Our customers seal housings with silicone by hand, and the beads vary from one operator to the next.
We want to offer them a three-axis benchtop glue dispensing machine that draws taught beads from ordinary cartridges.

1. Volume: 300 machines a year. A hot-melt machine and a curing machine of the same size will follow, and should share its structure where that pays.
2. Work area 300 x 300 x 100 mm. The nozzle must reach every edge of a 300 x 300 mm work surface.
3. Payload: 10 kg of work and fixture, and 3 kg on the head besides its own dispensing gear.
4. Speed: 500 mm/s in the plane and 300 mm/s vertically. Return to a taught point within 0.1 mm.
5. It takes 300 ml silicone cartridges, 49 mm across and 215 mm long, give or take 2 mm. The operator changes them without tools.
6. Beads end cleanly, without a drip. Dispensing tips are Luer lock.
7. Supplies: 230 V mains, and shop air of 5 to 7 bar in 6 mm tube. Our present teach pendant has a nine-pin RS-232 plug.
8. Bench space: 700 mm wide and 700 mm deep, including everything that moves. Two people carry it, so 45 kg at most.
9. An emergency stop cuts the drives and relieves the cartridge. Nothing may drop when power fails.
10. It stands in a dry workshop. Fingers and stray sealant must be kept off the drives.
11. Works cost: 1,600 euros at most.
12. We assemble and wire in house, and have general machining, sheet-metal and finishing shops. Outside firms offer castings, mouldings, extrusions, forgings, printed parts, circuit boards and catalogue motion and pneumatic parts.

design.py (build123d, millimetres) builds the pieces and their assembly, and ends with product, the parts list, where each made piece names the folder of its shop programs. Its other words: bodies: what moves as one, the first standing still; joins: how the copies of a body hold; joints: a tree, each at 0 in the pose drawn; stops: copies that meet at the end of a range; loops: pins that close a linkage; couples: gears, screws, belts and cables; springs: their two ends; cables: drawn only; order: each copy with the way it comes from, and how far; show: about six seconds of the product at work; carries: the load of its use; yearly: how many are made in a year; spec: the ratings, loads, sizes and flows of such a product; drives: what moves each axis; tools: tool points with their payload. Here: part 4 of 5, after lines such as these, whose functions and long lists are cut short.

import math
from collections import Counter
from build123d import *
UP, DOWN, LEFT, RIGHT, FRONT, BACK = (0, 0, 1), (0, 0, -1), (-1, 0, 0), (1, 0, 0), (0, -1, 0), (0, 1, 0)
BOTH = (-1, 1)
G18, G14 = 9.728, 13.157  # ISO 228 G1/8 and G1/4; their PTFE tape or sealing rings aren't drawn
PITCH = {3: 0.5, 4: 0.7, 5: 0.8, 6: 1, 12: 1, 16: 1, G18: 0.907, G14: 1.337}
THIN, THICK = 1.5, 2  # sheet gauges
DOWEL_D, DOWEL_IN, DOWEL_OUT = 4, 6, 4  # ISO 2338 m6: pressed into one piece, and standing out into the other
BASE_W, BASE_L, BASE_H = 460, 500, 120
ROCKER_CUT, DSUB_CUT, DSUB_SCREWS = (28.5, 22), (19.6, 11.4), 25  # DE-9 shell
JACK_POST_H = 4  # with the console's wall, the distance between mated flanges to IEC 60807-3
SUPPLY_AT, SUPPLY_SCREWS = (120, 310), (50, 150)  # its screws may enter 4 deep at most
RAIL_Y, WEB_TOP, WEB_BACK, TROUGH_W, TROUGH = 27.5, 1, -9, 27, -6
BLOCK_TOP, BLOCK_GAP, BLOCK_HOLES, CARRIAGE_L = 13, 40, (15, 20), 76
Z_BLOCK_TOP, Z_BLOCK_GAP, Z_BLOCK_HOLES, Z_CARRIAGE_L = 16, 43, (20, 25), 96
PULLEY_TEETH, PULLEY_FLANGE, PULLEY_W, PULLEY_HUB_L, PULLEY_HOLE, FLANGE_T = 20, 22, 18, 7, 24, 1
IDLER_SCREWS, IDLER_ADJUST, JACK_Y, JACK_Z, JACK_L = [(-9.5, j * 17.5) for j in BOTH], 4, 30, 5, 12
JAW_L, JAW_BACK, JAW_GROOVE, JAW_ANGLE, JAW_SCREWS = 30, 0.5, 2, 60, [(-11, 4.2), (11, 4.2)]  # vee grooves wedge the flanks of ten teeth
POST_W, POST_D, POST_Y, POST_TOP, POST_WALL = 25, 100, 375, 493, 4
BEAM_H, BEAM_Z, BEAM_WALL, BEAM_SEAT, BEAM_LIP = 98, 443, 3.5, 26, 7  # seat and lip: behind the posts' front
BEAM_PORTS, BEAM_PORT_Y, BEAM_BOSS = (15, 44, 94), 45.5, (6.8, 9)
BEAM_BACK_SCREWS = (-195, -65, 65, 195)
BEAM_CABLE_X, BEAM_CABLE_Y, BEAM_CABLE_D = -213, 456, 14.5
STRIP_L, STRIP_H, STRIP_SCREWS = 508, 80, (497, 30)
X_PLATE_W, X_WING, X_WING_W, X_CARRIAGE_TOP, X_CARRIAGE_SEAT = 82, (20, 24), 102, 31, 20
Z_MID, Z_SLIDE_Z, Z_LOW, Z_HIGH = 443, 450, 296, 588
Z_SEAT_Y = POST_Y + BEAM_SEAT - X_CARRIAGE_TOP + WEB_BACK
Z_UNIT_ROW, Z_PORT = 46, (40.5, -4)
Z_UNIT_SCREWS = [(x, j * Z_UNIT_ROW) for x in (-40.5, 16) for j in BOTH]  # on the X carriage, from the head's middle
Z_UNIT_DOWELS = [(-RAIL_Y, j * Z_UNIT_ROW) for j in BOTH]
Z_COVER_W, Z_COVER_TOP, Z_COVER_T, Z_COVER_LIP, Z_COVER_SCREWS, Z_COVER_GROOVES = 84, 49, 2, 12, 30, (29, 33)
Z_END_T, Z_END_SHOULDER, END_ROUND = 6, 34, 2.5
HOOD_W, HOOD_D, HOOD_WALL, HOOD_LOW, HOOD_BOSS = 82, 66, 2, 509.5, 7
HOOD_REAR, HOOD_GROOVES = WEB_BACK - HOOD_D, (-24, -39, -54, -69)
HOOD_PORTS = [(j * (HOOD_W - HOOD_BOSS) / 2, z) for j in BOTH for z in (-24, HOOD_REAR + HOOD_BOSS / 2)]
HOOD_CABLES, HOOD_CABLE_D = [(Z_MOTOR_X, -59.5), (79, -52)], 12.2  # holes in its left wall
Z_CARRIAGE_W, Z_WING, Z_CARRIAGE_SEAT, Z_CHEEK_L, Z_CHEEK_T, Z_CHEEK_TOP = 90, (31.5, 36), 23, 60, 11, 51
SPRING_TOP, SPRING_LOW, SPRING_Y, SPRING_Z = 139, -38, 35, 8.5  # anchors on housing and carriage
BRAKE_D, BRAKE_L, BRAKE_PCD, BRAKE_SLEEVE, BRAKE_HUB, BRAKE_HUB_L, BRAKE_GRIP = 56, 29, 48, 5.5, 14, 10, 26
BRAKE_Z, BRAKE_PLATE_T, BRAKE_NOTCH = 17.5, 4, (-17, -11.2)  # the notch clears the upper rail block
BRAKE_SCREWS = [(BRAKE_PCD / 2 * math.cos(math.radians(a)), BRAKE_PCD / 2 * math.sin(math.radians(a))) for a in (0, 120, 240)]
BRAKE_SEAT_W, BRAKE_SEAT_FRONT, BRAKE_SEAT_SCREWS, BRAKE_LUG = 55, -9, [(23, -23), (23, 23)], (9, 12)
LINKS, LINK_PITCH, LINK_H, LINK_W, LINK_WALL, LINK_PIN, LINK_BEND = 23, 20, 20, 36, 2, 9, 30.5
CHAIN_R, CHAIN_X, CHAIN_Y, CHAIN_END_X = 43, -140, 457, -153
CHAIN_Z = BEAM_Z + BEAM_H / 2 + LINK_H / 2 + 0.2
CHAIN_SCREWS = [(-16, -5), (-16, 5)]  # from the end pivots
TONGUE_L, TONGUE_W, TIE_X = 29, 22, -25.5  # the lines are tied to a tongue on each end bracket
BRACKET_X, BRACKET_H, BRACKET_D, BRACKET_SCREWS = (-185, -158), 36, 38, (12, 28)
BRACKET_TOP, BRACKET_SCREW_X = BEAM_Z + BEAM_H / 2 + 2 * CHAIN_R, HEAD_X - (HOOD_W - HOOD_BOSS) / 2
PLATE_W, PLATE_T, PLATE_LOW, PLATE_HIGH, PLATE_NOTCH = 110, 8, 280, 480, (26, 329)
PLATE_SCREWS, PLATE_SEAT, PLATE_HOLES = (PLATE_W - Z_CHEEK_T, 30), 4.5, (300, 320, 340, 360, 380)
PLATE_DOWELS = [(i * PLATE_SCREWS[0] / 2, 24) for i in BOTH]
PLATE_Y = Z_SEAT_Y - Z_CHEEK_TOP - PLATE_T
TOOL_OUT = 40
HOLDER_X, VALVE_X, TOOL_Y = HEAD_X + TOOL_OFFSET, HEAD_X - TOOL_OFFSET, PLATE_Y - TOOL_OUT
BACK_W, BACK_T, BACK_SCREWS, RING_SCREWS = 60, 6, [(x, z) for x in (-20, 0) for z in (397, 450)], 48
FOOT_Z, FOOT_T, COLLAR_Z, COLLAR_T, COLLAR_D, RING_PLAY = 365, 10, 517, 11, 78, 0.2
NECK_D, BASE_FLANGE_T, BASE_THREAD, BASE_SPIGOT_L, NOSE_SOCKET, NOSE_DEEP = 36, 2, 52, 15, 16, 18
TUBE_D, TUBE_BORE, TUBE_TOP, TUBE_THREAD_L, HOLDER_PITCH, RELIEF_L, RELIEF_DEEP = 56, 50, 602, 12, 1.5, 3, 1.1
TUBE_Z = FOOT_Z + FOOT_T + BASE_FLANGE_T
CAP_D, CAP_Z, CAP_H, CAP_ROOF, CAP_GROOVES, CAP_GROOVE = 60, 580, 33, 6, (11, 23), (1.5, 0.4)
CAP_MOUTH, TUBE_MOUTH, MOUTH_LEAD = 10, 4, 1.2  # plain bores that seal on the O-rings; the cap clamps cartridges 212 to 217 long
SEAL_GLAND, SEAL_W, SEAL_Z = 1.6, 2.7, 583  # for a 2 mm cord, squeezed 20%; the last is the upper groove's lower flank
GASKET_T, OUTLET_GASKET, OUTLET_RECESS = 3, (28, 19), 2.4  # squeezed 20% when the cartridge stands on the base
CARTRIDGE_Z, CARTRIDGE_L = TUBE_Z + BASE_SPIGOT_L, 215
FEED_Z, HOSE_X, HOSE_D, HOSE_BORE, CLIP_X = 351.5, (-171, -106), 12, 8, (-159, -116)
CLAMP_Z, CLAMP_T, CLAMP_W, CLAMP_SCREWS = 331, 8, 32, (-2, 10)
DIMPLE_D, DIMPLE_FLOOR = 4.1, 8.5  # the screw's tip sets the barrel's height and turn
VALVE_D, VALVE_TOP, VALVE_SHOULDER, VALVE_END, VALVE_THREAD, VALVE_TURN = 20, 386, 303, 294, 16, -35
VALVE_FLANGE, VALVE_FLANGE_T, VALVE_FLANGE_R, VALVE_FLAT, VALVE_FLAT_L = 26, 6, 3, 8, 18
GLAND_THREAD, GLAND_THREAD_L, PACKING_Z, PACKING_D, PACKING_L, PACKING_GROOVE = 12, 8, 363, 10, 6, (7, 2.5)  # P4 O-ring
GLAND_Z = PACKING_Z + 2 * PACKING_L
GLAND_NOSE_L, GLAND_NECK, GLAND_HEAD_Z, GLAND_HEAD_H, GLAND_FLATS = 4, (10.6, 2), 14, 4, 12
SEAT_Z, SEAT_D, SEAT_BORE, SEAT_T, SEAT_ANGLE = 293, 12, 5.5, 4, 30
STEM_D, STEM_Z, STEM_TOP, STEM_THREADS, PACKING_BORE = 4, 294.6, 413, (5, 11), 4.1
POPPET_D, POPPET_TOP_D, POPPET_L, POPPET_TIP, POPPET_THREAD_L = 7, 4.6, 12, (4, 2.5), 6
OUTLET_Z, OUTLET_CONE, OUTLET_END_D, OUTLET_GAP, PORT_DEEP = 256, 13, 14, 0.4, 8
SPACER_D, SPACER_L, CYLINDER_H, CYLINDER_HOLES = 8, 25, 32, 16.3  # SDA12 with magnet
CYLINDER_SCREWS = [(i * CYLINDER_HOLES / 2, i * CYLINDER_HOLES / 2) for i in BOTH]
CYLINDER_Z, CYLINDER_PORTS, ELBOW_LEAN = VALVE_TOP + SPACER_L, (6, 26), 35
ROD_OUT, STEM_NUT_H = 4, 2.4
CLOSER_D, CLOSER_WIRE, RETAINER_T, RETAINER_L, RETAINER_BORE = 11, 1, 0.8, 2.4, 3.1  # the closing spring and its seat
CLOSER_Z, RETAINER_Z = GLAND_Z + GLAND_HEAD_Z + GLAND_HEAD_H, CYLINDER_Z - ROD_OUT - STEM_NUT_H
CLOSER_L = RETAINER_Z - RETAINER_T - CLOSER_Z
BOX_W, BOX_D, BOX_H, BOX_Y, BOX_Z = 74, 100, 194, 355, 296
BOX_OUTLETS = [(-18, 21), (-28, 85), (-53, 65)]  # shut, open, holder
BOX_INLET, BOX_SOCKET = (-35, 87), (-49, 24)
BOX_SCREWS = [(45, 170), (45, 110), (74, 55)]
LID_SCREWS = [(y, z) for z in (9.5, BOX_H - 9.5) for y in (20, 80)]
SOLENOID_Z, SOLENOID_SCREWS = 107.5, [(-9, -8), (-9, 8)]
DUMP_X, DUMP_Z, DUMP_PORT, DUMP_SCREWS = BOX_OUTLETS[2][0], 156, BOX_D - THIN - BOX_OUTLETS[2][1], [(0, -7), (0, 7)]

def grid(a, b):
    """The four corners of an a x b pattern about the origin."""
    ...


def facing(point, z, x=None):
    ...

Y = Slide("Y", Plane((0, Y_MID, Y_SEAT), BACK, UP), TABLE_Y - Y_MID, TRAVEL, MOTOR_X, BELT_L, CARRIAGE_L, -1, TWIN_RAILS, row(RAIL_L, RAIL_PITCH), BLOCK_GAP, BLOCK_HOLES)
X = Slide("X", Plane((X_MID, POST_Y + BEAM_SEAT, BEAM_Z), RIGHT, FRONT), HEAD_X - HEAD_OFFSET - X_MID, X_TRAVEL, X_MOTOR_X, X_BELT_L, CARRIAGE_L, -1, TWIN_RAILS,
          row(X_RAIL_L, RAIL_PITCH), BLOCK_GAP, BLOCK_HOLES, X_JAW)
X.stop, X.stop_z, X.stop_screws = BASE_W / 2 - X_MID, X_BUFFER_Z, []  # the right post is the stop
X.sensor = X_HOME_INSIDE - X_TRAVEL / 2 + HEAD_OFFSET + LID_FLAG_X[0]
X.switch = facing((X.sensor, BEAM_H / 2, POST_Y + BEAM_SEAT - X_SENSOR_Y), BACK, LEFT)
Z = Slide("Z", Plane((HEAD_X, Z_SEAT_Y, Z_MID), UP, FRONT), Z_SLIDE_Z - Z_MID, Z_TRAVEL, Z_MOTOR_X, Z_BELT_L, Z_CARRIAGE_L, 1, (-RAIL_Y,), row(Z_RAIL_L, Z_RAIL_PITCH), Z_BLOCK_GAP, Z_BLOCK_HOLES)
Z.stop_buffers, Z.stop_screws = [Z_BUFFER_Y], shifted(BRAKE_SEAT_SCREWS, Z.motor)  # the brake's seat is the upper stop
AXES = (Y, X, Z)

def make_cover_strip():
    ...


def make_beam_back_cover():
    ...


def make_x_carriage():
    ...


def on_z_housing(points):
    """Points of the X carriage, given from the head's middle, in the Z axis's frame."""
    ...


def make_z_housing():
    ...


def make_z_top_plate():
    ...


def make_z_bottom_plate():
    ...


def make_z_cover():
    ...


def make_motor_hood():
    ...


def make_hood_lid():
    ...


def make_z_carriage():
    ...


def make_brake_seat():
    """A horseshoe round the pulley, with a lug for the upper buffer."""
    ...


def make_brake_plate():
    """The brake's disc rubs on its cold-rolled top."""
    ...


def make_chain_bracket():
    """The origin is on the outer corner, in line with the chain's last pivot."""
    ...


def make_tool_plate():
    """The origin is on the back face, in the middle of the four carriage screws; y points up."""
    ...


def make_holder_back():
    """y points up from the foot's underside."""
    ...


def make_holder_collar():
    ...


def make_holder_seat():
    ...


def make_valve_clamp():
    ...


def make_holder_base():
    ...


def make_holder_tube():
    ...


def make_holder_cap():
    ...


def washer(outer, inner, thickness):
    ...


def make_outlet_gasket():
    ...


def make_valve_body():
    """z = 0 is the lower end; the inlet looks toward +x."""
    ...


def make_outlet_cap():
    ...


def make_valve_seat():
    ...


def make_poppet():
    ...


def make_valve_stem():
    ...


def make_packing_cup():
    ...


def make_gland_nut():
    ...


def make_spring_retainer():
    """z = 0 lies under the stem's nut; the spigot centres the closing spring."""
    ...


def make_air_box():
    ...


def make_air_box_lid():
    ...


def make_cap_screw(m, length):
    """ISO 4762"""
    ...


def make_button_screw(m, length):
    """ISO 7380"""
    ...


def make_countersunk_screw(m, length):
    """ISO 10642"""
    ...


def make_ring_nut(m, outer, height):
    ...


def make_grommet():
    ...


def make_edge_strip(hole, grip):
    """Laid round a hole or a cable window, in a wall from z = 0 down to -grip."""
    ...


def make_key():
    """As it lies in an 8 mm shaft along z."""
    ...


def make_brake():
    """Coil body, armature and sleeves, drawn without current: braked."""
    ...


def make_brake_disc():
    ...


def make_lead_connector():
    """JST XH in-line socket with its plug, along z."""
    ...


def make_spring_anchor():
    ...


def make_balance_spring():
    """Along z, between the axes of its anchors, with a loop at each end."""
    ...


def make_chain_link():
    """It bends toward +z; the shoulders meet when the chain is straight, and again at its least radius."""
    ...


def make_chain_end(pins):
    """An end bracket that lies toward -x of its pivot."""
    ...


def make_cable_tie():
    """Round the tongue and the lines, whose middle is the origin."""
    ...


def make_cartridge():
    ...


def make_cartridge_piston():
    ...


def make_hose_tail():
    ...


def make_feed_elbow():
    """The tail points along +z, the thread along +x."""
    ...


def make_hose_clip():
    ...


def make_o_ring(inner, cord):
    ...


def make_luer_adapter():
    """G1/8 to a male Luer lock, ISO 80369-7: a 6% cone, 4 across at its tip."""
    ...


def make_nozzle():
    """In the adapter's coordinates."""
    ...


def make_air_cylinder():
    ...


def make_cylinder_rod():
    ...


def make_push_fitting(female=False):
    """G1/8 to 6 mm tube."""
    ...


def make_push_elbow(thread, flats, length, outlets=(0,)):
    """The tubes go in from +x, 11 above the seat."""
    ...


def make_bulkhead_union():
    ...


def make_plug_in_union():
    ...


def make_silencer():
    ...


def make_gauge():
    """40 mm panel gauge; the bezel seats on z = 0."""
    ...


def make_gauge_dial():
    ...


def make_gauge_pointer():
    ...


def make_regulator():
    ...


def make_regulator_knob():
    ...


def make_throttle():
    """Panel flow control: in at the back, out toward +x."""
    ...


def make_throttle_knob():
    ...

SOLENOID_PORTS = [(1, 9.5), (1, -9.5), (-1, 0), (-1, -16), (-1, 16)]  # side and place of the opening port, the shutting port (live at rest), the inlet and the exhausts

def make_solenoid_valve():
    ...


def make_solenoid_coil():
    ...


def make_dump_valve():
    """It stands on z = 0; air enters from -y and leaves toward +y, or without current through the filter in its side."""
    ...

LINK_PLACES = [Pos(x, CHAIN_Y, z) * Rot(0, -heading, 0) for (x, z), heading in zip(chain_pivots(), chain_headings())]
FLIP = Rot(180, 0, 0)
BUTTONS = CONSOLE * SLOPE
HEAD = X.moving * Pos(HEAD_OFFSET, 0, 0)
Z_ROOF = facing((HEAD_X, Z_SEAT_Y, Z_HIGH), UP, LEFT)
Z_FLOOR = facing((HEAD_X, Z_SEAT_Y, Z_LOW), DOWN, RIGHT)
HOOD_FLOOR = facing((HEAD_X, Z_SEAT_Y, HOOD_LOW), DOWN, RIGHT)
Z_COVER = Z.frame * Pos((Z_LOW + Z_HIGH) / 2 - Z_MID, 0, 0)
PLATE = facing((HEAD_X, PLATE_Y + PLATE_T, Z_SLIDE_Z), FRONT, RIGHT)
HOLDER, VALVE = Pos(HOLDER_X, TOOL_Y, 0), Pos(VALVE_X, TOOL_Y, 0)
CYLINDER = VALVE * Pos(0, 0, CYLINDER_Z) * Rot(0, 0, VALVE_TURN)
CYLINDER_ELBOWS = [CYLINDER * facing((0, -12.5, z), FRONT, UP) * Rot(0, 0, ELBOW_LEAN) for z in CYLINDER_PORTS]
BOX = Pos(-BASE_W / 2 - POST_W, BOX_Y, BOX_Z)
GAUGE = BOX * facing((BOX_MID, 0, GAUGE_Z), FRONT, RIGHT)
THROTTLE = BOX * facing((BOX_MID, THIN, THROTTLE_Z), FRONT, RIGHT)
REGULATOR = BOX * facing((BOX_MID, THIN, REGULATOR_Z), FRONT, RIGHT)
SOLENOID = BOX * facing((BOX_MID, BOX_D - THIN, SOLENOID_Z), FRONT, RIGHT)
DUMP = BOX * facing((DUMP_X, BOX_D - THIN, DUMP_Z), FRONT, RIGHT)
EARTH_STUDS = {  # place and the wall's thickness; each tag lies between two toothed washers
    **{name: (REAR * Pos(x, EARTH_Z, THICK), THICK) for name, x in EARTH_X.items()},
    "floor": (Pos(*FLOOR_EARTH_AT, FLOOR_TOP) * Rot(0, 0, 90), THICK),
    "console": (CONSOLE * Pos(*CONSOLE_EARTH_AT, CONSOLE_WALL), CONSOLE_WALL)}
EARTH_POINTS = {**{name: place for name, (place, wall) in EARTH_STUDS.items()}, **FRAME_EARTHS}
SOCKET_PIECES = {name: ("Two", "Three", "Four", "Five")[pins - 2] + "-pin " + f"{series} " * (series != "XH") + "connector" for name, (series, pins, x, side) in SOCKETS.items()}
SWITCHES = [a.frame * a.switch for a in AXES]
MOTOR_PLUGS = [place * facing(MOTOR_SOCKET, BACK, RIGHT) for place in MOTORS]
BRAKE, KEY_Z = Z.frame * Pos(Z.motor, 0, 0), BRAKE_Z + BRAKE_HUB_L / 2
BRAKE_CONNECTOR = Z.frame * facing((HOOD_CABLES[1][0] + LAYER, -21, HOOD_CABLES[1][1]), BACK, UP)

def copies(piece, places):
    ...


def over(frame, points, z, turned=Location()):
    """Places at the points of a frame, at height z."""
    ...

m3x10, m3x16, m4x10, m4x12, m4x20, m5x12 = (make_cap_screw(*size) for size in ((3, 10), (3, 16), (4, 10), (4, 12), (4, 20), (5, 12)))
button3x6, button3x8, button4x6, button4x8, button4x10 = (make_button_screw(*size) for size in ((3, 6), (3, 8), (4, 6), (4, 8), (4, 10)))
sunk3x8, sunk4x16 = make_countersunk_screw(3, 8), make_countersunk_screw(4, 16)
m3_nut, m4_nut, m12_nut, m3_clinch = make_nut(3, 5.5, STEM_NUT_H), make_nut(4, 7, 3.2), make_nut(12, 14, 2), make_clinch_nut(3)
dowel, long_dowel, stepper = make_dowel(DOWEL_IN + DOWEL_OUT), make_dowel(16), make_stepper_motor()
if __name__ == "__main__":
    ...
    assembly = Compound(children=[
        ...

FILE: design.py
        Pos(BEAM_CABLE_X, BEAM_CABLE_Y, BEAM_Z + BEAM_H / 2) * make_edge_strip(BEAM_CABLE_D, BEAM_WALL),  # Beam grommet-1
        *copies(make_countersunk_screw(4, 35), [facing((i * (BASE_W / 2 + POST_W), POST_Y + y, BEAM_Z + j * BEAM_PORT_Y), (i, 0, 0)) for i in BOTH for y in BEAM_PORTS for j in BOTH]),  # Beam screw
        facing((0, POST_Y, BEAM_Z), FRONT, RIGHT) * make_cover_strip(),  # Cover strip-1
        *copies(button4x6, over(facing((0, POST_Y, BEAM_Z), FRONT, RIGHT), grid(*STRIP_SCREWS), THICK)),  # Strip screw
        facing((0, POST_Y + POST_D, BEAM_Z), FRONT, RIGHT) * make_beam_back_cover(),  # Beam back cover-1
        *copies(button3x6, [facing((x, POST_Y + POST_D, BEAM_Z + j * BEAM_PORT_Y), BACK) for x in BEAM_BACK_SCREWS for j in BOTH]),  # Beam back screw
        X.moving * make_x_carriage(),  # X carriage-1
        *copies(m3x10, over(X.moving, X.block_screws, X_CARRIAGE_SEAT)),  # X block screw
        *copies(m3x16, over(X.clamp, JAW_SCREWS, X_CARRIAGE_SEAT)),  # X clamp screw

        Z.frame * make_z_housing(),  # Z housing-1
        *copies(make_cap_screw(4, 14), over(Z.frame, on_z_housing(Z_UNIT_SCREWS), TROUGH)),  # Z housing screw
        *copies(dowel, over(HEAD, Z_UNIT_DOWELS, X_CARRIAGE_TOP - DOWEL_IN)),  # Z housing dowel
        BRAKE * make_brake_seat(),  # Brake seat-1
        BRAKE * Pos(0, 0, BRAKE_Z - BRAKE_PLATE_T) * make_brake_plate(),  # Brake plate-1
        *copies(make_cap_screw(4, 25), over(BRAKE, BRAKE_SEAT_SCREWS, BRAKE_Z)),  # Brake plate screw
        Z.rotor * Pos(0, 0, KEY_Z) * make_key(),  # Brake key-1
        Z.rotor * Pos(0, 0, BRAKE_Z) * make_brake_disc(),  # Brake disc-1
        BRAKE * Pos(0, 0, BRAKE_Z) * make_brake(),  # Brake-1
        *copies(make_cap_screw(3, 30), over(BRAKE, BRAKE_SCREWS, BRAKE_Z + BRAKE_GRIP)),  # Brake screw
        BRAKE_CONNECTOR * make_lead_connector(),  # Brake plug-1
        Z_ROOF * make_z_top_plate(),  # Z top plate-1
        Z_FLOOR * make_z_bottom_plate(),  # Z bottom plate-1
        *copies(sunk4x16, [end * Pos(i * Z_PORT[0], Z_PORT[1], Z_END_T) for end in (Z_ROOF, Z_FLOOR) for i in BOTH]),  # Z end screw
        Z_COVER * make_z_cover(),  # Z cover-1
        *copies(button3x8, over(Z_COVER, grid(Z_HIGH - Z_LOW + Z_END_T, Z_COVER_SCREWS), Z_COVER_TOP)),  # Z cover screw
        Z.frame * make_motor_hood(),  # Motor hood-1
        *copies(make_button_screw(3, 12), over(Z_ROOF, HOOD_PORTS, Z_END_T)),  # Hood screw
        *copies(make_grommet(), [Z.frame * facing((x, HOOD_W / 2, z), BACK) for x, z in HOOD_CABLES]),  # Hood grommet
        HOOD_FLOOR * make_hood_lid(),  # Hood lid-1
        *copies(button3x8, over(HOOD_FLOOR, HOOD_PORTS, THIN)),  # Hood lid screw
        Z.moving * make_z_carriage(),  # Z carriage-1
        *copies(m3x10, over(Z.moving, Z.block_screws, Z_CARRIAGE_SEAT)),  # Z block screw
        *copies(m3x16, over(Z.moving, JAW_SCREWS, Z_CARRIAGE_SEAT)),  # Z clamp screw
        *copies(make_spring_anchor(), [Z.frame * Pos(SPRING_TOP, SPRING_Y, WEB_TOP), Z.moving * Pos(SPRING_LOW, SPRING_Y, Z_BLOCK_TOP) * FLIP]),  # Anchor post
        Z.moving * facing((SPRING_LOW, SPRING_Y, SPRING_Z), RIGHT, BACK) * make_balance_spring(),  # Balance spring-1

        Pos(CHAIN_END_X, Z_SEAT_Y - HOOD_REAR, BRACKET_TOP) * make_chain_bracket(),  # Chain bracket-1
        *copies(button3x6, [facing((BRACKET_SCREW_X, Z_SEAT_Y - HOOD_REAR + THICK, BRACKET_TOP - z), BACK) for z in BRACKET_SCREWS]),  # Bracket screw
        *copies(m3_clinch, over(Pos(CHAIN_END_X, CHAIN_Y, 0), CHAIN_SCREWS, BRACKET_TOP - THICK, FLIP)),  # Bracket nut
        Pos(CHAIN_X, CHAIN_Y, CHAIN_Z) * make_chain_end(pins=True),  # Chain fixed end-1
        Pos(CHAIN_END_X, CHAIN_Y, CHAIN_Z + 2 * CHAIN_R) * make_chain_end(pins=False),  # Chain moving end-1
        *copies(sunk3x8, over(Pos(CHAIN_X, CHAIN_Y, BEAM_Z + BEAM_H / 2), CHAIN_SCREWS, 3) + over(Pos(CHAIN_END_X, CHAIN_Y, BRACKET_TOP), CHAIN_SCREWS, 3)),  # Chain screw
        *copies(make_cable_tie(), [Pos(CHAIN_X + TIE_X, CHAIN_Y, CHAIN_Z), Pos(CHAIN_END_X + TIE_X, CHAIN_Y, CHAIN_Z + 2 * CHAIN_R)]),  # Cable tie
        *copies(make_chain_link(), LINK_PLACES),  # Chain link

        PLATE * make_tool_plate(),  # Tool plate-1
        *copies(m4x12, over(PLATE, grid(*PLATE_SCREWS), PLATE_T - PLATE_SEAT)),  # Tool plate screw
        *copies(dowel, over(PLATE, PLATE_DOWELS, -DOWEL_IN)),  # Tool plate dowel
        facing((HOLDER_X, PLATE_Y, FOOT_Z), FRONT, RIGHT) * make_holder_back(),  # Holder back-1
        *copies(m4x12, [facing((HOLDER_X + x, PLATE_Y - BACK_T, z), FRONT) for x, z in BACK_SCREWS]),  # Holder back screw
        HOLDER * Pos(0, 0, FOOT_Z) * make_holder_seat(),  # Holder seat-1
        HOLDER * Pos(0, 0, COLLAR_Z) * make_holder_collar(),  # Holder collar-1
        *copies(make_countersunk_screw(4, 12), [HOLDER * facing((i * RING_SCREWS / 2, TOOL_OUT, z), BACK) for z in (FOOT_Z + FOOT_T / 2, COLLAR_Z + COLLAR_T / 2) for i in BOTH]),  # Ring screw
        *copies(make_cap_screw(4, 14), [HOLDER * facing((0, -d / 2 - 14, z), FRONT) for d, z in ((NECK_D, FOOT_Z + FOOT_T / 2), (TUBE_D, COLLAR_Z + COLLAR_T / 2))]),  # Pinch screw
        HOLDER * Pos(0, 0, FOOT_Z) * make_holder_base(),  # Holder base-1
        HOLDER * Pos(0, 0, TUBE_Z) * make_holder_tube(),  # Holder tube-1
        HOLDER * Pos(0, 0, CAP_Z) * make_holder_cap(),  # Holder cap-1
        HOLDER * Pos(0, 0, TUBE_Z + BASE_SPIGOT_L - OUTLET_RECESS) * make_outlet_gasket(),  # Outlet gasket-1
        HOLDER * Pos(0, 0, SEAL_Z + SEAL_W / 2) * make_o_ring(52, 2),  # Holder O-ring-1
        HOLDER * Pos(0, 0, TUBE_Z + RELIEF_L / 2) * make_o_ring(48, 2),  # Base O-ring-1
        HOLDER * Pos(0, 0, CARTRIDGE_Z) * make_cartridge(),  # Cartridge-1
        HOLDER * Pos(0, 0, CARTRIDGE_Z + CARTRIDGE_L - 32) * make_cartridge_piston(),  # Cartridge piston-1
        HOLDER * Pos(0, 0, CAP_Z + CAP_H) * make_push_fitting(),  # Cap fitting-1
        HOLDER * facing((0, 0, FEED_Z), LEFT, UP) * make_feed_elbow(),  # Feed elbow-1
        facing((HOSE_X[0], TOOL_Y, FEED_Z), RIGHT) * washer(HOSE_D, HOSE_BORE, HOSE_X[1] - HOSE_X[0]),  # Feed hose-1
        *copies(make_hose_clip(), [facing((x, TOOL_Y, FEED_Z), way, FRONT) for x, way in zip(CLIP_X, (LEFT, RIGHT))]),  # Hose clip
        VALVE * facing((VALVE_FLAT, 0, FEED_Z), RIGHT, UP) * make_hose_tail(),  # Hose tail-1

        VALVE * Pos(0, 0, CLAMP_Z) * make_valve_clamp(),  # Valve clamp-1
        *copies(sunk4x16, [VALVE * facing((x, TOOL_OUT + PLATE_T, CLAMP_Z + CLAMP_T / 2), BACK) for x in CLAMP_SCREWS]),  # Valve clamp screw
        VALVE * facing((0, -DIMPLE_FLOOR - 8, CLAMP_Z + CLAMP_T / 2), FRONT) * button4x8,  # Valve pinch screw-1
        VALVE * Pos(0, 0, VALVE_END) * make_valve_body(),  # Valve body-1
        VALVE * Pos(0, 0, SEAT_Z) * make_valve_seat(),  # Valve seat-1
        VALVE * Pos(0, 0, OUTLET_Z) * make_outlet_cap(),  # Outlet cap-1
        VALVE * Pos(0, 0, OUTLET_Z) * make_luer_adapter(),  # Luer adapter-1
        VALVE * Pos(0, 0, OUTLET_Z) * make_nozzle(),  # Nozzle-1
        VALVE * Pos(0, 0, STEM_Z) * make_valve_stem(),  # Valve stem-1
        VALVE * Pos(0, 0, STEM_Z) * make_poppet(),  # Poppet-1
        *copies(make_packing_cup(), [VALVE * Pos(0, 0, PACKING_Z + k * PACKING_L) for k in range(2)]),  # Packing cup
        *copies(make_o_ring(3.8, 1.9), [VALVE * Pos(0, 0, PACKING_Z + k * PACKING_L + PACKING_GROOVE[1] / 2) for k in range(2)]),  # Stem O-ring
        VALVE * Pos(0, 0, GLAND_Z) * make_gland_nut(),  # Gland nut-1
        VALVE * Pos(0, 0, CLOSER_Z) * washer(CLOSER_D, CLOSER_D - 2 * CLOSER_WIRE, CLOSER_L),  # Closing spring-1
        VALVE * Pos(0, 0, RETAINER_Z) * make_spring_retainer(),  # Spring retainer-1
        CYLINDER * Pos(0, 0, -ROD_OUT) * FLIP * m3_nut,  # Stem nut-1
        *copies(washer(SPACER_D, 3.2, SPACER_L), over(CYLINDER, CYLINDER_SCREWS, -SPACER_L)),  # Cylinder spacer
        CYLINDER * make_air_cylinder(),  # Air cylinder-1
        CYLINDER * make_cylinder_rod(),  # Air cylinder rod-1
        *copies(make_cap_screw(3, 60), over(CYLINDER, CYLINDER_SCREWS, CYLINDER_H - 3)),  # Cylinder screw
        *copies(make_push_elbow(5, 8, 4), CYLINDER_ELBOWS),  # Cylinder elbow

        BOX * make_air_box(),  # Air box-1
        *copies(button4x6, [BOX * facing((-THIN, y, z), LEFT) for y, z in BOX_SCREWS]),  # Air box screw
        BOX * facing((-BOX_W, 0, 0), RIGHT, BACK) * make_air_box_lid(),  # Air box lid-1
        *copies(m3_clinch, [BOX * facing((2 * THIN - BOX_W, y, z), RIGHT) for y, z in LID_SCREWS]),  # Lid nut
        *copies(button3x6, [BOX * facing((-BOX_W, y, z), LEFT) for y, z in LID_SCREWS]),  # Lid screw
        GAUGE * make_gauge(),  # Gauge-1
        GAUGE * make_gauge_dial(),  # Gauge dial-1
        GAUGE * make_gauge_pointer(),  # Gauge pointer-1
        GAUGE * Pos(0, 0, -THIN) * FLIP * make_ring_nut(40, 46, 4),  # Gauge ring nut-1
        GAUGE * Pos(0, 0, -32) * FLIP * make_push_fitting(female=True),  # Gauge fitting-1
        THROTTLE * make_throttle(),  # Suck-back throttle-1
        THROTTLE * make_throttle_knob(),  # Suck-back knob-1
        THROTTLE * Pos(0, 0, THIN) * m12_nut,  # Throttle nut-1
        REGULATOR * make_regulator(),  # Regulator-1
        REGULATOR * make_regulator_knob(),  # Regulator knob-1
        REGULATOR * Pos(0, 0, THIN) * make_ring_nut(30, 36, 7),  # Regulator nut-1
        *copies(make_push_elbow(G18, 12, 6, (-5.5, 5.5)), [REGULATOR * facing((0, j * 18, -25), (0, j, 0), DOWN) for j in BOTH]),  # Twin elbow
        SOLENOID * make_solenoid_valve(),  # Solenoid valve-1
        SOLENOID * make_solenoid_coil(),  # Solenoid coil-1
        *copies(make_button_screw(3, 25), over(SOLENOID, SOLENOID_SCREWS, -THIN, FLIP)),  # Solenoid screw
        *copies(m3_nut, over(SOLENOID, SOLENOID_SCREWS, 18)),  # Solenoid nut
        DUMP * make_dump_valve(),  # Dump valve-1
        *copies(button3x6, over(DUMP, DUMP_SCREWS, -THIN, FLIP)),  # Dump valve screw
        *copies(make_push_elbow(G18, 12, 6), [SOLENOID * facing((i * 13.5, y, 9), (i, 0, 0), way) for (i, y), way in zip(SOLENOID_PORTS, (BACK, UP, UP))]),  # Port elbow
        *copies(make_silencer(), [SOLENOID * facing((i * 13.5, y, 9), (i, 0, 0), UP) for i, y in SOLENOID_PORTS[3:]]),  # Silencer
        *copies(make_bulkhead_union(), over(BOX, BOX_OUTLETS, BOX_H)),  # Bulkhead union
        *copies(make_plug_in_union(), over(BOX, BOX_OUTLETS[:2], BOX_H + 11)),  # Plug-in union
        BOX * facing((*BOX_INLET, THIN), UP, FRONT) * make_push_elbow(12, 14, 15),  # Air inlet-1
        *copies(m12_nut, over(BOX, BOX_OUTLETS, BOX_H - THIN, FLIP) + over(BOX, [BOX_INLET], 0, FLIP)),  # Bulkhead nut
    ])


# The product


def made(material, finish, *names):
    return {name: {"folder": name.lower().replace(" ", "_"), "material": material, "finish": finish} for name in names}


def standard(size, *names, finish="stainless steel"):
    return {name: {"bought": size, "finish": finish} for name in names}


def locked(size, *names, **finish):
    """Screws that turn or shake go in with medium thread lock."""
    return standard(f"{size}, thread lock", *names, **finish)


def bought(what, material, finish, grams, *threads, **more):
    return {"bought": what, "material": material, "finish": finish, "grams": grams, **({"threads": list(threads)} if threads else {}), **more}


def thread(male, d, start, end, pitch=None):
    """start and end: points, or heights on the z axis."""
    start, end = ([0, 0, p] if isinstance(p, (int, float)) else list(p) for p in (start, end))
    return {"male": male, "d": d, "pitch": pitch or PITCH[d], "from": start, "to": end}


def tapped(d, points, z0, z1):
    return [thread(False, d, (x, y, z0), (x, y, z1)) for x, y in points]


def some(name, count=1, batch=0):
    """The names of count copies; batch 1 gives the next count of them."""
    return [f"{name}-{batch * count + k + 1}" for k in range(count)]


def spot(place, x=0, y=0, z=0):
    return tuple((place * Pos(x, y, z)).position)


def rounded(vector):
    return [round(v, 3) for v in vector]


SILVER, GOLD, BLACK, PALE = "#c9cbce anodised", "#c9a23a anodised", "#14171c anodised", "#d0d2d8 paint"
MOTOR = "hybrid stepper motor 57HS56, NEMA 23, 8 mm D shaft, 2.8 A, 1.2 N m"
Z_MOTOR = "hybrid stepper motor 57HS56, NEMA 23, 8 mm shaft 43 long with flat and keyway, 2.8 A, 1.2 N m"
SPRING_BRAKE = "spring-applied brake 1 N m, 24 V, bore 8, 56 x 29"
RAIL_12 = "profile rail and carriage miniature 12, standard, 385 long, 2.84 kN"
X_RAIL_12 = "profile rail and carriage miniature 12, standard, 425 long, 2.84 kN"
RAIL_15 = "profile rail and carriage miniature 15, standard, 205 long, 4.61 kN"
STOP_BUTTON = "short-body emergency stop switch, 22 mm, 30 mm twist-release head, 2 NC, 5 A"
ROCKER = "KCD4 lit rocker switch, 2-pole, 16 A, 230 V"
DSUB = "D-sub DE-9 panel socket"
FAN = "axial fan 60 x 60 x 25, 24 V, 38 m3/h"
CARTRIDGE = "silicone cartridge 300 ml"
AIR_CYLINDER = "SDA12x5 double-acting air cylinder, 10 bar"
PANEL_GAUGE = "back-entry panel pressure gauge 40, 0 to 10 bar, G1/8"
FLOW_CONTROL = "panel one-way flow control, 6 mm tube"
AIR_REGULATOR = "relieving panel air regulator G1/8, 0.5 to 7 bar"
SOLENOID_VALVE = "4V110-06 solenoid valve, 5/2, G1/8, 24 V DC, 3 W"

pieces = {
    # The extruded sections are those of the whole series, with its hot-melt and curing machines
    **made("aluminium 6063-T6", SILVER, "Left side", "Right side", "Y bed", "Y cover", "Left post", "Right post", "Beam", "Z housing", "Z cover", "Motor hood"),
    **made("aluminium 6063-T6", PALE, "Console"),
    **made("aluminium 6061-T6", "aluminium", "Cross member", "Motor mount", "Tensioner", "End stop", "Brake seat", "Belt clamp", "Saddle", "Table", "X carriage", "Z carriage",
           "Z top plate", "Z bottom plate", "Tool plate", "Valve clamp", "Valve body", "Outlet cap"),
    **made("aluminium 6061-T6", GOLD, "Holder back", "Holder seat", "Holder collar"),
    **made("aluminium 6061-T6", BLACK, "Holder base", "Holder tube", "Holder cap"),
    **made("aluminium 5052-H32", SILVER, "Console cap", "Y end plate", "Post cap", "Cover strip", "Beam back cover", "Hood lid"),

    **made("steel DC01", PALE, "Deck", "Deck panel", "Floor", "Rear panel", "Air box", "Air box lid"),
    **made("steel DC01", "zinc steel", "Belt keeper", "Home flag", "Chain bracket"),
    **made("stainless steel 303", "stainless steel", "Idler pin", "Idler spacer", "Valve stem", "Poppet", "Spring retainer"),
    **made("stainless steel 430", "stainless steel", "Brake plate"),
    **made("brass C360", "nickel", "Gland nut"),
    **made("PTFE", "white plastic", "Valve seat", "Packing cup"),
    **made("rubber NBR", "black rubber", "Outlet gasket"),
    **made("FR4", "green", "Controller board"),
    **locked("ISO4762 M3x6", "Y block screw"),
    **locked("ISO4762 M3x10", "Rail screw", "Z rail screw", "Y clamp screw", "X block screw", "Z block screw"),
    **locked("ISO4762 M3x16", "X clamp screw", "Z clamp screw"),
    **locked("ISO4762 M3x30", "Brake screw"),
    **standard("ISO4762 M3x60", "Cylinder screw"),
    **locked("ISO4762 M4x10", "Motor screw"),
    **locked("ISO4762 M4x12", "Mount screw", "Tool plate screw", "Holder back screw"),
    **locked("ISO4762 M4x14", "Pinch screw", finish="blackened steel"),
    **locked("ISO4762 M4x14", "Z housing screw"),
    **standard("ISO4762 M4x20", "Tensioner screw", "End stop screw"),
    **locked("ISO4762 M4x25", "Brake plate screw"),
    **standard("ISO4762 M5x12", "Cross member screw", "Foot screw", "Table screw"),
    **standard("ISO4762 M5x16", "Y bed screw"),
    **standard("ISO4762 M6x12", "Post bolt"),
    **locked("ISO7380 M3x4", "Flag screw"),
    **standard("ISO7380 M3x6", "Board screw", "Beam back screw", "Bracket screw", "Lid screw", "Home switch screw", "Dump valve screw"),
    **locked("ISO7380 M3x8", "Keeper screw"),
    **standard("ISO7380 M3x8", "Console screw", "Y cover screw", "Post cap screw", "Z cover screw", "Hood lid screw"),
    **standard("ISO7380 M3x12", "Hood screw"),
    **standard("ISO7380 M3x25", "Solenoid screw"),
    **standard("ISO7380 M4x6", "Supply screw", "Strip screw", "Air box screw"),
    **standard("ISO7380 M4x8", "Floor screw", "Driver screw", "Earth screw", "Deck panel screw"),
    **locked("ISO7380 M4x6", "Idler screw"),
    **locked("ISO7380 M4x8", "Valve pinch screw"),
    **locked("ISO7380 M4x10", "Fan screw"),
    **standard("ISO7380 M4x10", "Console cap screw", "Rear panel screw", "Y end screw"),
    **standard("ISO10642 M3x8", "Inlet screw", "Chain screw"),
    **standard("ISO10642 M4x12", "Ring screw"),
    **standard("ISO10642 M4x16", "Z end screw", "Valve clamp screw"),
    **standard("ISO10642 M4x35", "Beam screw"),
    **locked("ISO4026 M4x4", "Pulley set screw", finish="blackened steel"),
    **locked(f"ISO4026 M4x{JACK_L}", "Jack screw", finish="blackened steel"),
    **standard("ISO4032 M3", "Stem nut", "Solenoid nut"),
    **standard("ISO4032 M4", "Earth nut", "Fan nut"),
    **standard("CLINCH M3", "Inlet nut", "Bracket nut", "Lid nut"),
    **standard("CLINCH M4", "Floor nut", "Deck panel nut"),
    **standard("STUD M4x10", "Earth stud"),
    **standard("ISO2338 4x10", "Frame dowel", "Post dowel", "Table dowel", "Z housing dowel", "Tool plate dowel"),
    **standard("ISO2338 4x16", "Y bed dowel", "Abutment pin"),
    **standard("STANDOFF M3x10", "Standoff"),
    **standard("BEARING 686", "Bearing inner ring", "Bearing outer ring"),
    **standard("ORING 3.8x1.9", "Stem O-ring", finish="black rubber"),
    **standard("ORING 52x2", "Holder O-ring", finish="black rubber"),
    **standard("ORING 48x2", "Base O-ring", finish="black rubber"),
    "Rubber foot": bought("rubber foot 30 x 15 with moulded-in steel washer, screw hole M5, 21 kg", "rubber", "black rubber", 11),
    "Console slot nut": bought("T-slot nut for profile, slot 6, M4, steel", "mild steel", "zinc steel", 6, thread(False, 4, 0.9, -5)),
    "Post slot nut": bought("T-slot nut for profile, slot 6, M6, steel", "mild steel", "zinc steel", 6, thread(False, 6, 0.9, -5)),
    "Hole cap": bought("push-in cover cap for an 11 mm hole", "LDPE", "black plastic", 0.3),
    "Side grommet": bought("rubber grommet strip for a 2.5 mm edge, cut to length", "rubber", "black rubber", 1.4),
    "Duct grommet": bought("rubber grommet strip for a 6.5 mm edge, cut to length", "rubber", "black rubber", 2),
    "Post grommet": bought("rubber grommet strip for a 4 mm edge, cut to length", "rubber", "black rubber", 1.6),
    "Beam grommet": bought("rubber grommet strip for a 3.5 mm edge, cut to length", "rubber", "black rubber", 0.6),
    "Hood grommet": bought("rubber grommet for a 12 mm hole, 12 x 8, 2 mm panel", "rubber", "black rubber", 1, flexible=True),
    "Push button": bought("panel push button 19 mm, momentary, flush, 5 A", "stainless steel", "stainless steel", 18, thread(True, 19, 0, -16, 1)),
    "Push button nut": bought("panel nut M19 x 1", "brass", "nickel", 3, thread(False, 19, 0, 3, 1)),
    "Emergency stop body": bought(STOP_BUTTON, "PA6", "#e8a81c plastic", 24, thread(True, 22, 0, -14, 1.5)),
    "Emergency stop head": bought(STOP_BUTTON, "PA6", "#d0202a plastic", 9),
    "Stop ring nut": bought("ring nut M22 x 1.5", "PA6", "grey plastic", 2, thread(False, 22, 0, 6, 1.5)),
    "Mains switch": bought(ROCKER, "PA6", "black plastic", 11),
    "Mains switch rocker": bought(ROCKER, "PC", "#f02814 plastic", 2),
    "Pendant socket": bought(DSUB, "mild steel", "nickel", 6, *tapped(3, [(i * DSUB_SCREWS / 2, 0) for i in BOTH], 0, -4)),
    "Pendant socket insert": bought(DSUB, "PBT", "#1c62b8 plastic", 1),
    "Jack post": bought(f"D-sub jack post M3, hexagon {JACK_POST_H} high", "brass", "nickel", 1, thread(True, 3, 0, -6)),
    "Mains inlet": bought("IEC appliance inlet C14, 10 A, with fuse, screwed, 4.8 mm tabs", "PA6", "black plastic", 18),
    "Earth tag": bought("ring terminal DIN 46234, M4, bare", "copper", "tin", 1),
    "Toothed washer": bought("toothed lock washer DIN 6798 A, M4", "spring steel", "zinc steel", 0.1),
    "Fan frame": bought(FAN, "PBT", "black plastic", 38),
    "Fan rotor": bought(FAN, "PBT", "dark grey plastic", 26),
    "Valve lead socket": bought("GX aviation connector, 12 mm panel socket, 3 pins, 125 V, 5 A", "zinc", "nickel", 6, thread(True, 12, 0, 9.5)),
    "Valve lead plug": bought("GX12 cable plug, 3 contacts, with cord clamp, 125 V, 5 A", "zinc", "nickel", 11, thread(False, 12, 4.5, 9.5)),
    **dict.fromkeys(("Socket nut", "Throttle nut", "Bulkhead nut"), bought("panel nut M12 x 1", "brass", "nickel", 1, thread(False, 12, 0, 2))),
    "Power supply": bought("LRS-200-24 enclosed power supply with mains filter, 230 V to 24 V, 8.8 A, 200 W", "aluminium", "aluminium", 660, *tapped(4, grid(*SUPPLY_SCREWS), 0, 5)),
    "Stepper driver": bought("microstep driver module DM542, 20 to 50 V, 4.2 A", "aluminium", "black paint", 280),
    "Stop relay": bought("flange power relay, 24 V coil, 30 A contact", "PBT", "black plastic", 36),
    "Two-pin connector": bought("JST XH 2-pin header with keyed plug, 3 A", "PA6", "white plastic", 0.5),
    "Three-pin connector": bought("JST XH 3-pin header with keyed plug, 3 A", "PA6", "white plastic", 0.6),
    "Four-pin connector": bought("JST XH 4-pin header with keyed plug, 3 A", "PA6", "white plastic", 0.8),
    "Five-pin connector": bought("JST XH 5-pin header with keyed plug, 3 A", "PA6", "white plastic", 1),
    "Two-pin PH connector": bought("JST PH 2-pin header with keyed plug, 2 A", "PA6", "white plastic", 0.2),
    "Three-pin PH connector": bought("JST PH 3-pin header with keyed plug, 2 A", "PA6", "white plastic", 0.3),
    "Four-pin PH connector": bought("JST PH 4-pin header with keyed plug, 2 A", "PA6", "white plastic", 0.4),
    "Five-pin PH connector": bought("JST PH 5-pin header with keyed plug, 2 A", "PA6", "white plastic", 0.5),
    "Two-pin VH connector": bought("JST VH 2-pin header with keyed plug, 10 A", "PA6", "white plastic", 1.3),
    "Four-pin VH connector": bought("JST VH 4-pin header with keyed plug, 10 A", "PA6", "white plastic", 2.6),
    "Rail": bought(RAIL_12, "bearing steel", "ground steel", 250),
    "Rail block": bought(RAIL_12, "bearing steel", "ground steel", 34, *tapped(3, grid(*BLOCK_HOLES), BLOCK_TOP, BLOCK_TOP - 3.5)),
    "X rail": bought(X_RAIL_12, "bearing steel", "ground steel", 276),
    "X rail block": bought(X_RAIL_12, "bearing steel", "ground steel", 34, *tapped(3, grid(*BLOCK_HOLES), BLOCK_TOP, BLOCK_TOP - 3.5)),
    "Z rail": bought(RAIL_15, "bearing steel", "ground steel", 217),
    "Z rail block": bought(RAIL_15, "bearing steel", "ground steel", 59, *tapped(3, grid(*Z_BLOCK_HOLES), Z_BLOCK_TOP, Z_BLOCK_TOP - 4)),
    "Stepper motor": bought(MOTOR, "laminated steel", "black paint", 670),
    "Stepper shaft": bought(MOTOR, "stainless steel 303", "ground steel", 30),
    "Z stepper motor": bought(Z_MOTOR, "laminated steel", "black paint", 670),
    "Z stepper shaft": bought(Z_MOTOR, "stainless steel 303", "ground steel", 38),
    "Motor plug": bought("JST XH 4-pin keyed plug, 3 A", "PA6", "white plastic", 0.4),
    "Home switch plug": bought("JST XH 3-pin keyed plug, 3 A", "PA6", "white plastic", 0.3),
    "Brake": bought(SPRING_BRAKE, "mild steel S235", "zinc steel", 305),
    "Brake disc": bought(SPRING_BRAKE, "steel hub, aluminium disc with linings", "black linings", 25),
    "Brake key": bought("parallel key DIN 6885 A 2 x 2 x 8", "steel C45", "ground steel", 0.2),
    "Brake plug": bought("JST XH 2-pin keyed plug with in-line socket, 3 A", "PA6", "white plastic", 0.6),
    "Idler": bought("toothed idler pulley HTD 3M, 20 teeth, 15 mm belt, seats for two 686 bearings", "aluminium 6061", "aluminium", 6),
    "Pulley": bought("timing pulley HTD 3M, 20 teeth, 15 mm belt, bore 8", "aluminium 6061", "aluminium", 13,
                     *[thread(False, 4, (4 * x, 4 * y, -(PULLEY_W + PULLEY_HUB_L) / 2), (8 * x, 8 * y, -(PULLEY_W + PULLEY_HUB_L) / 2)) for x, y, z in (RIGHT, BACK)]),
    "Belt": bought("timing belt HTD 3M, 3 mm pitch, 15 wide, endless, 861 long, 287 teeth", "rubber", "black rubber", 28, flexible=True),
    "X belt": bought("timing belt HTD 3M, 3 mm pitch, 15 wide, endless, 882 long, 294 teeth", "rubber", "black rubber", 29, flexible=True),
    "Z belt": bought("timing belt HTD 3M, 3 mm pitch, 15 wide, endless, 522 long, 174 teeth", "rubber", "black rubber", 17, flexible=True),
    "Buffer": bought("polyurethane buffer 10 x 10, 85 Shore A, with M3 stud", "TPU", "black rubber", 1.2, thread(True, 3, 0, -5)),
    "Home switch": bought("slotted optical home switch, 5 to 24 V, NPN", "PBT", "black plastic", 3),
    "Anchor post": bought("grooved anchor post M4", "stainless steel", "stainless steel", 2, thread(True, 4, 0, -5)),
    "Balance spring": bought("extension spring, wire 1.2, outer 13, 84 coils, free length 120, 0.15 N/mm, initial tension 5 N", "spring steel", "zinc steel", 28),
    "Closing spring": bought("compression spring, wire 1, outer 11, 3.5 active coils, ground ends, free length 16, 2.9 N/mm", "spring steel", "zinc steel", 1),
    "Chain fixed end": bought("drag chain 15 x 28 end bracket with pins", "PA6", "#22262b plastic", 5),
    "Chain moving end": bought("drag chain 15 x 28 end bracket with bores", "PA6", "#22262b plastic", 5),
    "Chain link": bought("drag chain 15 x 28 link, 20 pitch, radius 38", "PA6", "#22262b plastic", 5),
    "Cable tie": bought("cable tie 2.5 x 100, nylon, 80 N", "PA6", "black plastic", 0.3, flexible=True),
    "Cartridge": bought(CARTRIDGE, "HDPE", "white plastic", 345),
    "Cartridge piston": bought(CARTRIDGE, "HDPE", "white plastic", 6),
    "Cap fitting": bought("push-in pneumatic fitting G1/8, 6 mm tube, straight, 10 bar", "brass", "nickel", 12, thread(True, G18, 0, -6)),
    "Gauge fitting": bought("push-in pneumatic fitting, female G1/8, 6 mm tube, 10 bar", "brass", "nickel", 14, thread(False, G18, 0, -8)),
    "Feed elbow": bought("hose barb elbow G1/4, hose 8 mm, brass", "brass", "brass", 42, thread(True, G14, (FOOT_Z - FEED_Z, 0, 0), (FOOT_Z - FEED_Z + 8, 0, 0))),
    "Feed hose": bought("polyurethane hose 12 x 8, 10 bar", "TPU", "#dfe0da plastic", 5),
    "Hose clip": bought("hose clip 8 to 12 with thumb key", "stainless steel", "stainless steel", 6),
    "Hose tail": bought("brass hose tail, short G1/8 thread, for 8 mm hose", "brass", "brass", 13, thread(True, G18, 0, -4)),
    "Luer adapter": bought("Luer lock adapter G1/8", "brass", "nickel", 9, thread(True, G18, 0, 6)),
    "Nozzle": bought("Luer cone dispensing tip, 1.2 mm", "stainless steel", "stainless steel", 1),
    "Cylinder spacer": bought("aluminium spacer 8 x 3.2 x 25", "aluminium", "aluminium", 3),
    "Air cylinder": bought(AIR_CYLINDER, "aluminium", "aluminium", 42, *[thread(False, 5, (0, -12.5, z), (0, -7.5, z)) for z in CYLINDER_PORTS]),
    "Air cylinder rod": bought(AIR_CYLINDER, "stainless steel", "stainless steel", 8, thread(False, 3, -4, 4)),
    "Cylinder elbow": bought("PL6-M5 swivel push-in elbow, 10 bar", "PBT", "#dcdcd6 plastic", 6, thread(True, 5, 0, -4)),
    "Port elbow": bought("PL6-01 swivel push-in elbow, G1/8, 10 bar", "PBT", "black plastic", 9, thread(True, G18, 0, -6)),
    "Twin elbow": bought("push-in twin elbow G1/8, 6 mm tube, 10 bar", "PBT", "black plastic", 14, thread(True, G18, 0, -6)),
    "Air inlet": bought("push-in bulkhead elbow M12, 6 mm tube, 10 bar", "PBT", "dark grey plastic", 14, thread(True, 12, 0, -15)),
    "Bulkhead union": bought("push-in bulkhead union M12, 6 mm tube, 10 bar", "brass", "nickel", 16, thread(True, 12, 0, -15)),
    "Plug-in union": bought("push-in stem union, 6 mm tube, 10 bar", "PBT", "black plastic", 2),
    "Silencer": bought("sintered silencer G1/8", "brass", "brass", 8, thread(True, G18, 0, -6)),
    "Gauge": bought(PANEL_GAUGE, "mild steel", "chrome", 70, thread(True, 40, 0, -12, 1), thread(True, G18, -24, -32)),
    "Gauge dial": bought(PANEL_GAUGE, "aluminium", "white paint", 1.5),
    "Gauge pointer": bought(PANEL_GAUGE, "aluminium", "black paint", 0.1),
    "Gauge ring nut": bought("ring nut M40 x 1", "PA6", "black plastic", 2, thread(False, 40, 0, 4, 1)),
    "Suck-back throttle": bought(FLOW_CONTROL, "brass", "nickel", 35, thread(True, 12, 0, 8)),
    "Suck-back knob": bought(FLOW_CONTROL, "PA6", "black plastic", 1),
    "Regulator": bought(AIR_REGULATOR, "aluminium", "aluminium", 140, thread(True, 30, 0, 9, 1.5), *[thread(False, G18, (0, j * 18, -25), (0, j * 10, -25)) for j in BOTH]),
    "Regulator knob": bought(AIR_REGULATOR, "acetal", "#1f5fe0 plastic", 10),
    "Regulator nut": bought("ring nut M30 x 1.5", "acetal", "#1f5fe0 plastic", 3, thread(False, 30, 0, 7, 1.5)),
    "Solenoid valve": bought(SOLENOID_VALVE, "aluminium", "aluminium", 66, *[thread(False, G18, (i * 13.5, y, 9), (i * 5.5, y, 9)) for i, y in SOLENOID_PORTS]),
    "Solenoid coil": bought(SOLENOID_VALVE, "PA6 over copper", "black plastic", 55),
    "Dump valve": bought("miniature solenoid valve, 3/2, normally closed, 6 mm push-in ports, 24 V DC, 2 W, 8 bar", "aluminium", "aluminium", 55, *tapped(3, DUMP_SCREWS, 0, 6)),
}
for name, planned in {
    "Holder base": [thread(True, BASE_THREAD, FOOT_T + BASE_FLANGE_T + RELIEF_L, FOOT_T + BASE_FLANGE_T + BASE_SPIGOT_L, HOLDER_PITCH)],
    "Holder tube": [thread(False, BASE_THREAD, TUBE_MOUTH, BASE_SPIGOT_L + 1, HOLDER_PITCH), thread(True, TUBE_D, TUBE_TOP - TUBE_Z - TUBE_THREAD_L, TUBE_TOP - TUBE_Z, HOLDER_PITCH)],
    "Holder cap": [thread(False, TUBE_D, CAP_MOUTH, CAP_H - CAP_ROOF - RELIEF_L - 1, HOLDER_PITCH)],
    "Valve body": [thread(True, VALVE_THREAD, 0, VALVE_SHOULDER - VALVE_END - 2), thread(False, GLAND_THREAD, VALVE_TOP - VALVE_END - GLAND_THREAD_L, VALVE_TOP - VALVE_END)],
    "Outlet cap": [thread(False, VALVE_THREAD, SEAT_Z - OUTLET_Z + 2, VALVE_SHOULDER - OUTLET_GAP - OUTLET_Z)],
    "Gland nut": [thread(True, GLAND_THREAD, GLAND_NOSE_L, GLAND_HEAD_Z - GLAND_NECK[1])],
    "Valve stem": [thread(True, 3, -STEM_THREADS[0], -1), thread(True, 3, STEM_TOP - STEM_Z - STEM_THREADS[1] + 1, STEM_TOP - STEM_Z)],
    "Poppet": [thread(False, 3, 0, -POPPET_THREAD_L)],
}.items():
    pieces[name]["threads"] = planned


# Order of assembly


def put(names, way=UP, travel=40):
    return {"put": [names] if isinstance(names, str) else names, "from": rounded(way), "travel": travel}


def lead(names, *moves):
    """A way in of several moves (direction, length), listed from the place outward."""
    return {"put": [names] if isinstance(names, str) else names, "path": [rounded(Vector(way) * length) for way, length in moves]}


def group(name, first, *steps):
    return {"group": name, "steps": [{"put": [first] if isinstance(first, str) else first}, *steps]}


def members(*steps):
    """The copies that these steps bring in."""
    return [n for step in steps for n in (members(*step["steps"]) if "group" in step else step["put"]) if n[0] != "@"]


PROFILES, CARRIAGES, BELTS = ("Y bed-1", "Beam-1", "Z housing-1"), ("Saddle-1", "X carriage-1", "Z carriage-1"), ("Belt-1", "X belt-1", "Z belt-1")
CARRIED, RAILS = ("Table", "Z housing", "Tool plate"), ("Rail", "X rail", "Z rail")
RAIL_SCREWS = (some("Rail screw", len(Y.rail_screws)), some("Rail screw", len(Y.rail_screws + X.rail_screws))[len(Y.rail_screws):], some("Z rail screw", len(Z.rail_screws)))
FLAGS = ([["Home flag-1"], some("Flag screw", 2)], [], [["Home flag-2"], some("Flag screw", 2, 1)])  # on the belt clamps of Y and Z
STEPPERS = (["Stepper motor-1", "Stepper shaft-1"], ["Stepper motor-2", "Stepper shaft-2"], ["Z stepper motor-1", "Z stepper shaft-1"])


def axis_steps(k, *mounting):
    """One axis: its profile takes rails, switch and motor on the bench, is mounted, and then takes belt and carriage."""
    a, one = AXES[k], lambda name: f"{name}-{k + 1}"
    along, across, up, rotor, switch = a.plane.x_dir, a.plane.y_dir, a.plane.z_dir, Plane(a.rotor), Plane(SWITCHES[k]).z_dir
    bearings = [[f"Bearing inner ring-{n}", f"Bearing outer ring-{n}"] for n in (2 * k + 1, 2 * k + 2)]
    blocks = [put(some(f"{RAILS[k]} block", len(a.blocks)), -along, a.stop + a.at + 90)]  # on Z they would hide the housing's screws
    buffers, per_end = some("Buffer", 4, k), len(a.rails)
    holders = (some("End stop", per_end), [], ["Brake seat-1"])[k]
    stops = [group(f"{a.name} stop {n + 1}", holder, put(buffers[per_end + n], -along)) for n, holder in enumerate(holders)]
    fixing = [lead(buffers[per_end:], (-along, 10), (up, 40)) if a is X else put(some("End stop screw", len(a.stop_screws)), up)]
    if a is Z:
        fixing = [put("Brake plate-1", up), put(some("Brake plate screw", 2), up), lead("Brake key-1", (rotor.y_dir, 5), (up, 40)), put(["Brake-1", "Brake disc-1"], up), put(some("Brake screw", 3), up)]
    module = group(
        f"{a.name} module", PROFILES[k],
        put(some(RAILS[k], len(a.rails)), up), put(RAIL_SCREWS[k] + ["Abutment pin-1", "Anchor post-1"] * (a is Z), up),
        put(one("Home switch"), switch), put(some("Home switch screw", 2, k), switch), put(one("Home switch plug"), -switch),
        group(f"{a.name} drive", STEPPERS[k], put(one("Pulley"), up, 60),
              *[put(name, way, 15) for name, way in zip(some("Pulley set screw", 2, k), (rotor.x_dir, rotor.y_dir))],
              put(one("Motor mount"), up, 60), put(some("Motor screw", 4, k), -up, 70), put(one("Motor plug"), Plane(MOTOR_PLUGS[k]).z_dir)),
        put(f"@{a.name} drive", -up, 100), put(some("Mount screw", 4, k), -up, 80), *blocks * (a is not Z))
    return [
        module, *mounting, *blocks * (a is Z),
        group(f"{a.name} idler", one("Idler"), put(bearings[0], -up), put(one("Idler spacer"), up), put(bearings[1], up)),
        group(f"{a.name} tensioner", one("Tensioner"), put(one("Idler pin"), up), put(f"@{a.name} idler", -up), put(one("Idler screw"), -up),
              put(some("Jack screw", 2, k), -along), put(buffers[:per_end], along)),
        group(f"{a.name} clamp", one("Belt clamp"), *[put(names, -across) for names in FLAGS[k]]),
        group(f"{a.name} belt", BELTS[k], lead(f"@{a.name} clamp", (-across, 2), (up, 40)), put(one("Belt keeper"), across), put(some("Keeper screw", 2, k), across)),
        # The belt, with its clamp fast on it, is looped over the flanges while it is slack
        put(f"@{a.name} belt", up), put(f"@{a.name} tensioner", up), put(some("Tensioner screw", 2, k), up),
        *stops, *[put("@" + stop["group"], up) for stop in stops], *fixing,
        group(f"{a.name} carriage", CARRIAGES[k], put(some(f"{CARRIED[k]} dowel", 2), up), *[put("Anchor post-2", -up)] * (a is Z)), put(f"@{a.name} carriage", up),
        put(some(f"{a.name} block screw", len(a.block_screws)) + some(f"{a.name} clamp screw", 2), up)]


def earth_steps(name, *moves):
    """Washer, tag, washer, and the nut or screw of one earth point."""
    k = list(EARTH_POINTS).index(name)
    under, above = some("Toothed washer", 2, k)
    return [lead(copy, *moves) for copy in (under, f"Earth tag-{k + 1}", above, f"Earth nut-{k + 1}" if name in EARTH_STUDS else f"Earth screw-{k + 1 - len(EARTH_STUDS)}")]


def both_sides(name, count):
    return [put(some(name, count, k), way) for k, way in enumerate((LEFT, RIGHT))]


CONNECTORS = [n for piece, count in Counter(SOCKET_PIECES.values()).items() for n in some(piece, count)]
NORMAL = Plane(BUTTONS).z_dir

frame_steps = [
    {"put": ["Left side-1"]}, put(some("Frame dowel", 2)), put(some("Post dowel", 2), LEFT), put(some("Cross member", 2)), put([f"Cross member screw-{n}" for n in (1, 2, 5, 6)]),
    group("right side", "Right side-1", put(some("Frame dowel", 2, 1)), put(some("Post dowel", 2, 1), RIGHT)), lead("@right side", (DOWN, 8), (RIGHT, 40)),
    put([f"Cross member screw-{n}" for n in (3, 4, 7, 8)] + some("Y bed dowel", 2)), put("Deck-1"),
    *axis_steps(0, put("@Y module", UP, 90), put(some("Y bed screw", 4))),
    put("Y end plate-1", FRONT), put(some("Y end screw", 2), FRONT), put("Y cover-1"), put(some("Y cover screw", 2), FRONT),
    put("Y end plate-2", BACK), put(some("Y end screw", 2, 1) + some("Y cover screw", 2, 1), BACK),
    put(some("Post slot nut", 8), BACK, 130), put("Left post-1", LEFT), put("Right post-1", RIGHT), *both_sides("Post bolt", 4), *both_sides("Hole cap", 4),
    *[lead(f"{name} grommet-1", (RIGHT, 60), (DOWN, 100)) for name in ("Duct", "Side")],  # grommet strip is laid round the edge
    *axis_steps(1, put("@X module", UP, 120), *both_sides("Beam screw", 6)), put(some("Post cap", 2)), put(some("Post cap screw", 4)),
    put("Cover strip-1", FRONT), put(some("Strip screw", 4), FRONT), put("Chain fixed end-1"), put(some("Chain screw", 2) + ["Beam grommet-1"]),
    lead("Post grommet-1", (RIGHT, 10), (BACK, 50))]
head_steps = [
    *axis_steps(2, put("@Z module", FRONT, 100), put(some("Z housing screw", 4), FRONT, 60)),
    {"put": ["Balance spring-1"], "in_place": "threaded"},  # from the open top, with the slide raised: hooked on the carriage, then drawn 7 mm to its post
    put("Z bottom plate-1", DOWN), put(some("Z end screw", 2, 1), DOWN), put("Brake plug-1", BACK),
    group("chain bracket", "Chain bracket-1", put(some("Bracket nut", 2), DOWN), put("Chain moving end-1"), put(some("Chain screw", 2, 1))),
    group("hood", "Motor hood-1", put(some("Hood grommet", 2), LEFT), put("Hood lid-1", DOWN), put(some("Hood lid screw", 4), DOWN), put("@chain bracket", BACK), put(some("Bracket screw", 2), BACK)),
    lead("@hood", (UP, 6), (BACK, 90)), put("Z top plate-1"), put(some("Z end screw", 2) + some("Hood screw", 4)), put("Z cover-1", FRONT), put(some("Z cover screw", 4), FRONT)]
tool_steps = [
    group("tool plate", "Tool plate-1", put("Valve clamp-1", FRONT), put(some("Valve clamp screw", 2), BACK)), put("@tool plate", FRONT), put(some("Tool plate screw", 4), FRONT),
    group("valve", "Valve body-1", put("Stem O-ring-1"), put("Packing cup-1"), put("Stem O-ring-2"), put("Packing cup-2"), put("Gland nut-1"), put("Valve seat-1", DOWN),
          group("stem", "Valve stem-1", put("Poppet-1", DOWN)), put("@stem", DOWN, 130), put("Outlet cap-1", DOWN), put("Luer adapter-1", DOWN), put("Nozzle-1", DOWN),
          put("Closing spring-1"), put("Spring retainer-1"), put("Stem nut-1"), put(some("Cylinder spacer", 2)), put(["Air cylinder-1", "Air cylinder rod-1"]), put(some("Cylinder screw", 2), UP, 70),
          put(some("Cylinder elbow", 2), Plane(CYLINDER_ELBOWS[0]).z_dir), put("Hose tail-1", RIGHT), put("Feed hose-1", RIGHT), put(some("Hose clip", 2), RIGHT, 70)),
    put("@valve", UP, 110), put("Valve pinch screw-1", FRONT),
    group("holder bracket", "Holder back-1", put(["Holder seat-1", "Holder collar-1"], FRONT), put(some("Ring screw", 4), BACK),
          lead("Holder base-1", (UP, 15), (FRONT, 80)), put("Feed elbow-1", DOWN), put("Pinch screw-1", FRONT), lead(["Outlet gasket-1", "Base O-ring-1"], (UP, 20), (FRONT, 80))),
    put("@holder bracket", RIGHT, 60), put(some("Holder back screw", 4), FRONT), put("Holder tube-1", UP, 170), put("Pinch screw-2", FRONT),
    put(["Cartridge-1", "Cartridge piston-1"], UP, 240),
    put("Holder O-ring-1"), group("holder cap", "Holder cap-1", put("Cap fitting-1")), put("@holder cap")]
chain_steps = [
    *[{"put": [name], "in_place": "opened"} for name in some("Chain link", LINKS)],  # each link's cheeks spring over its neighbour's pins
    *[{"put": [name], "in_place": "tied"} for name in some("Cable tie", 2)]]
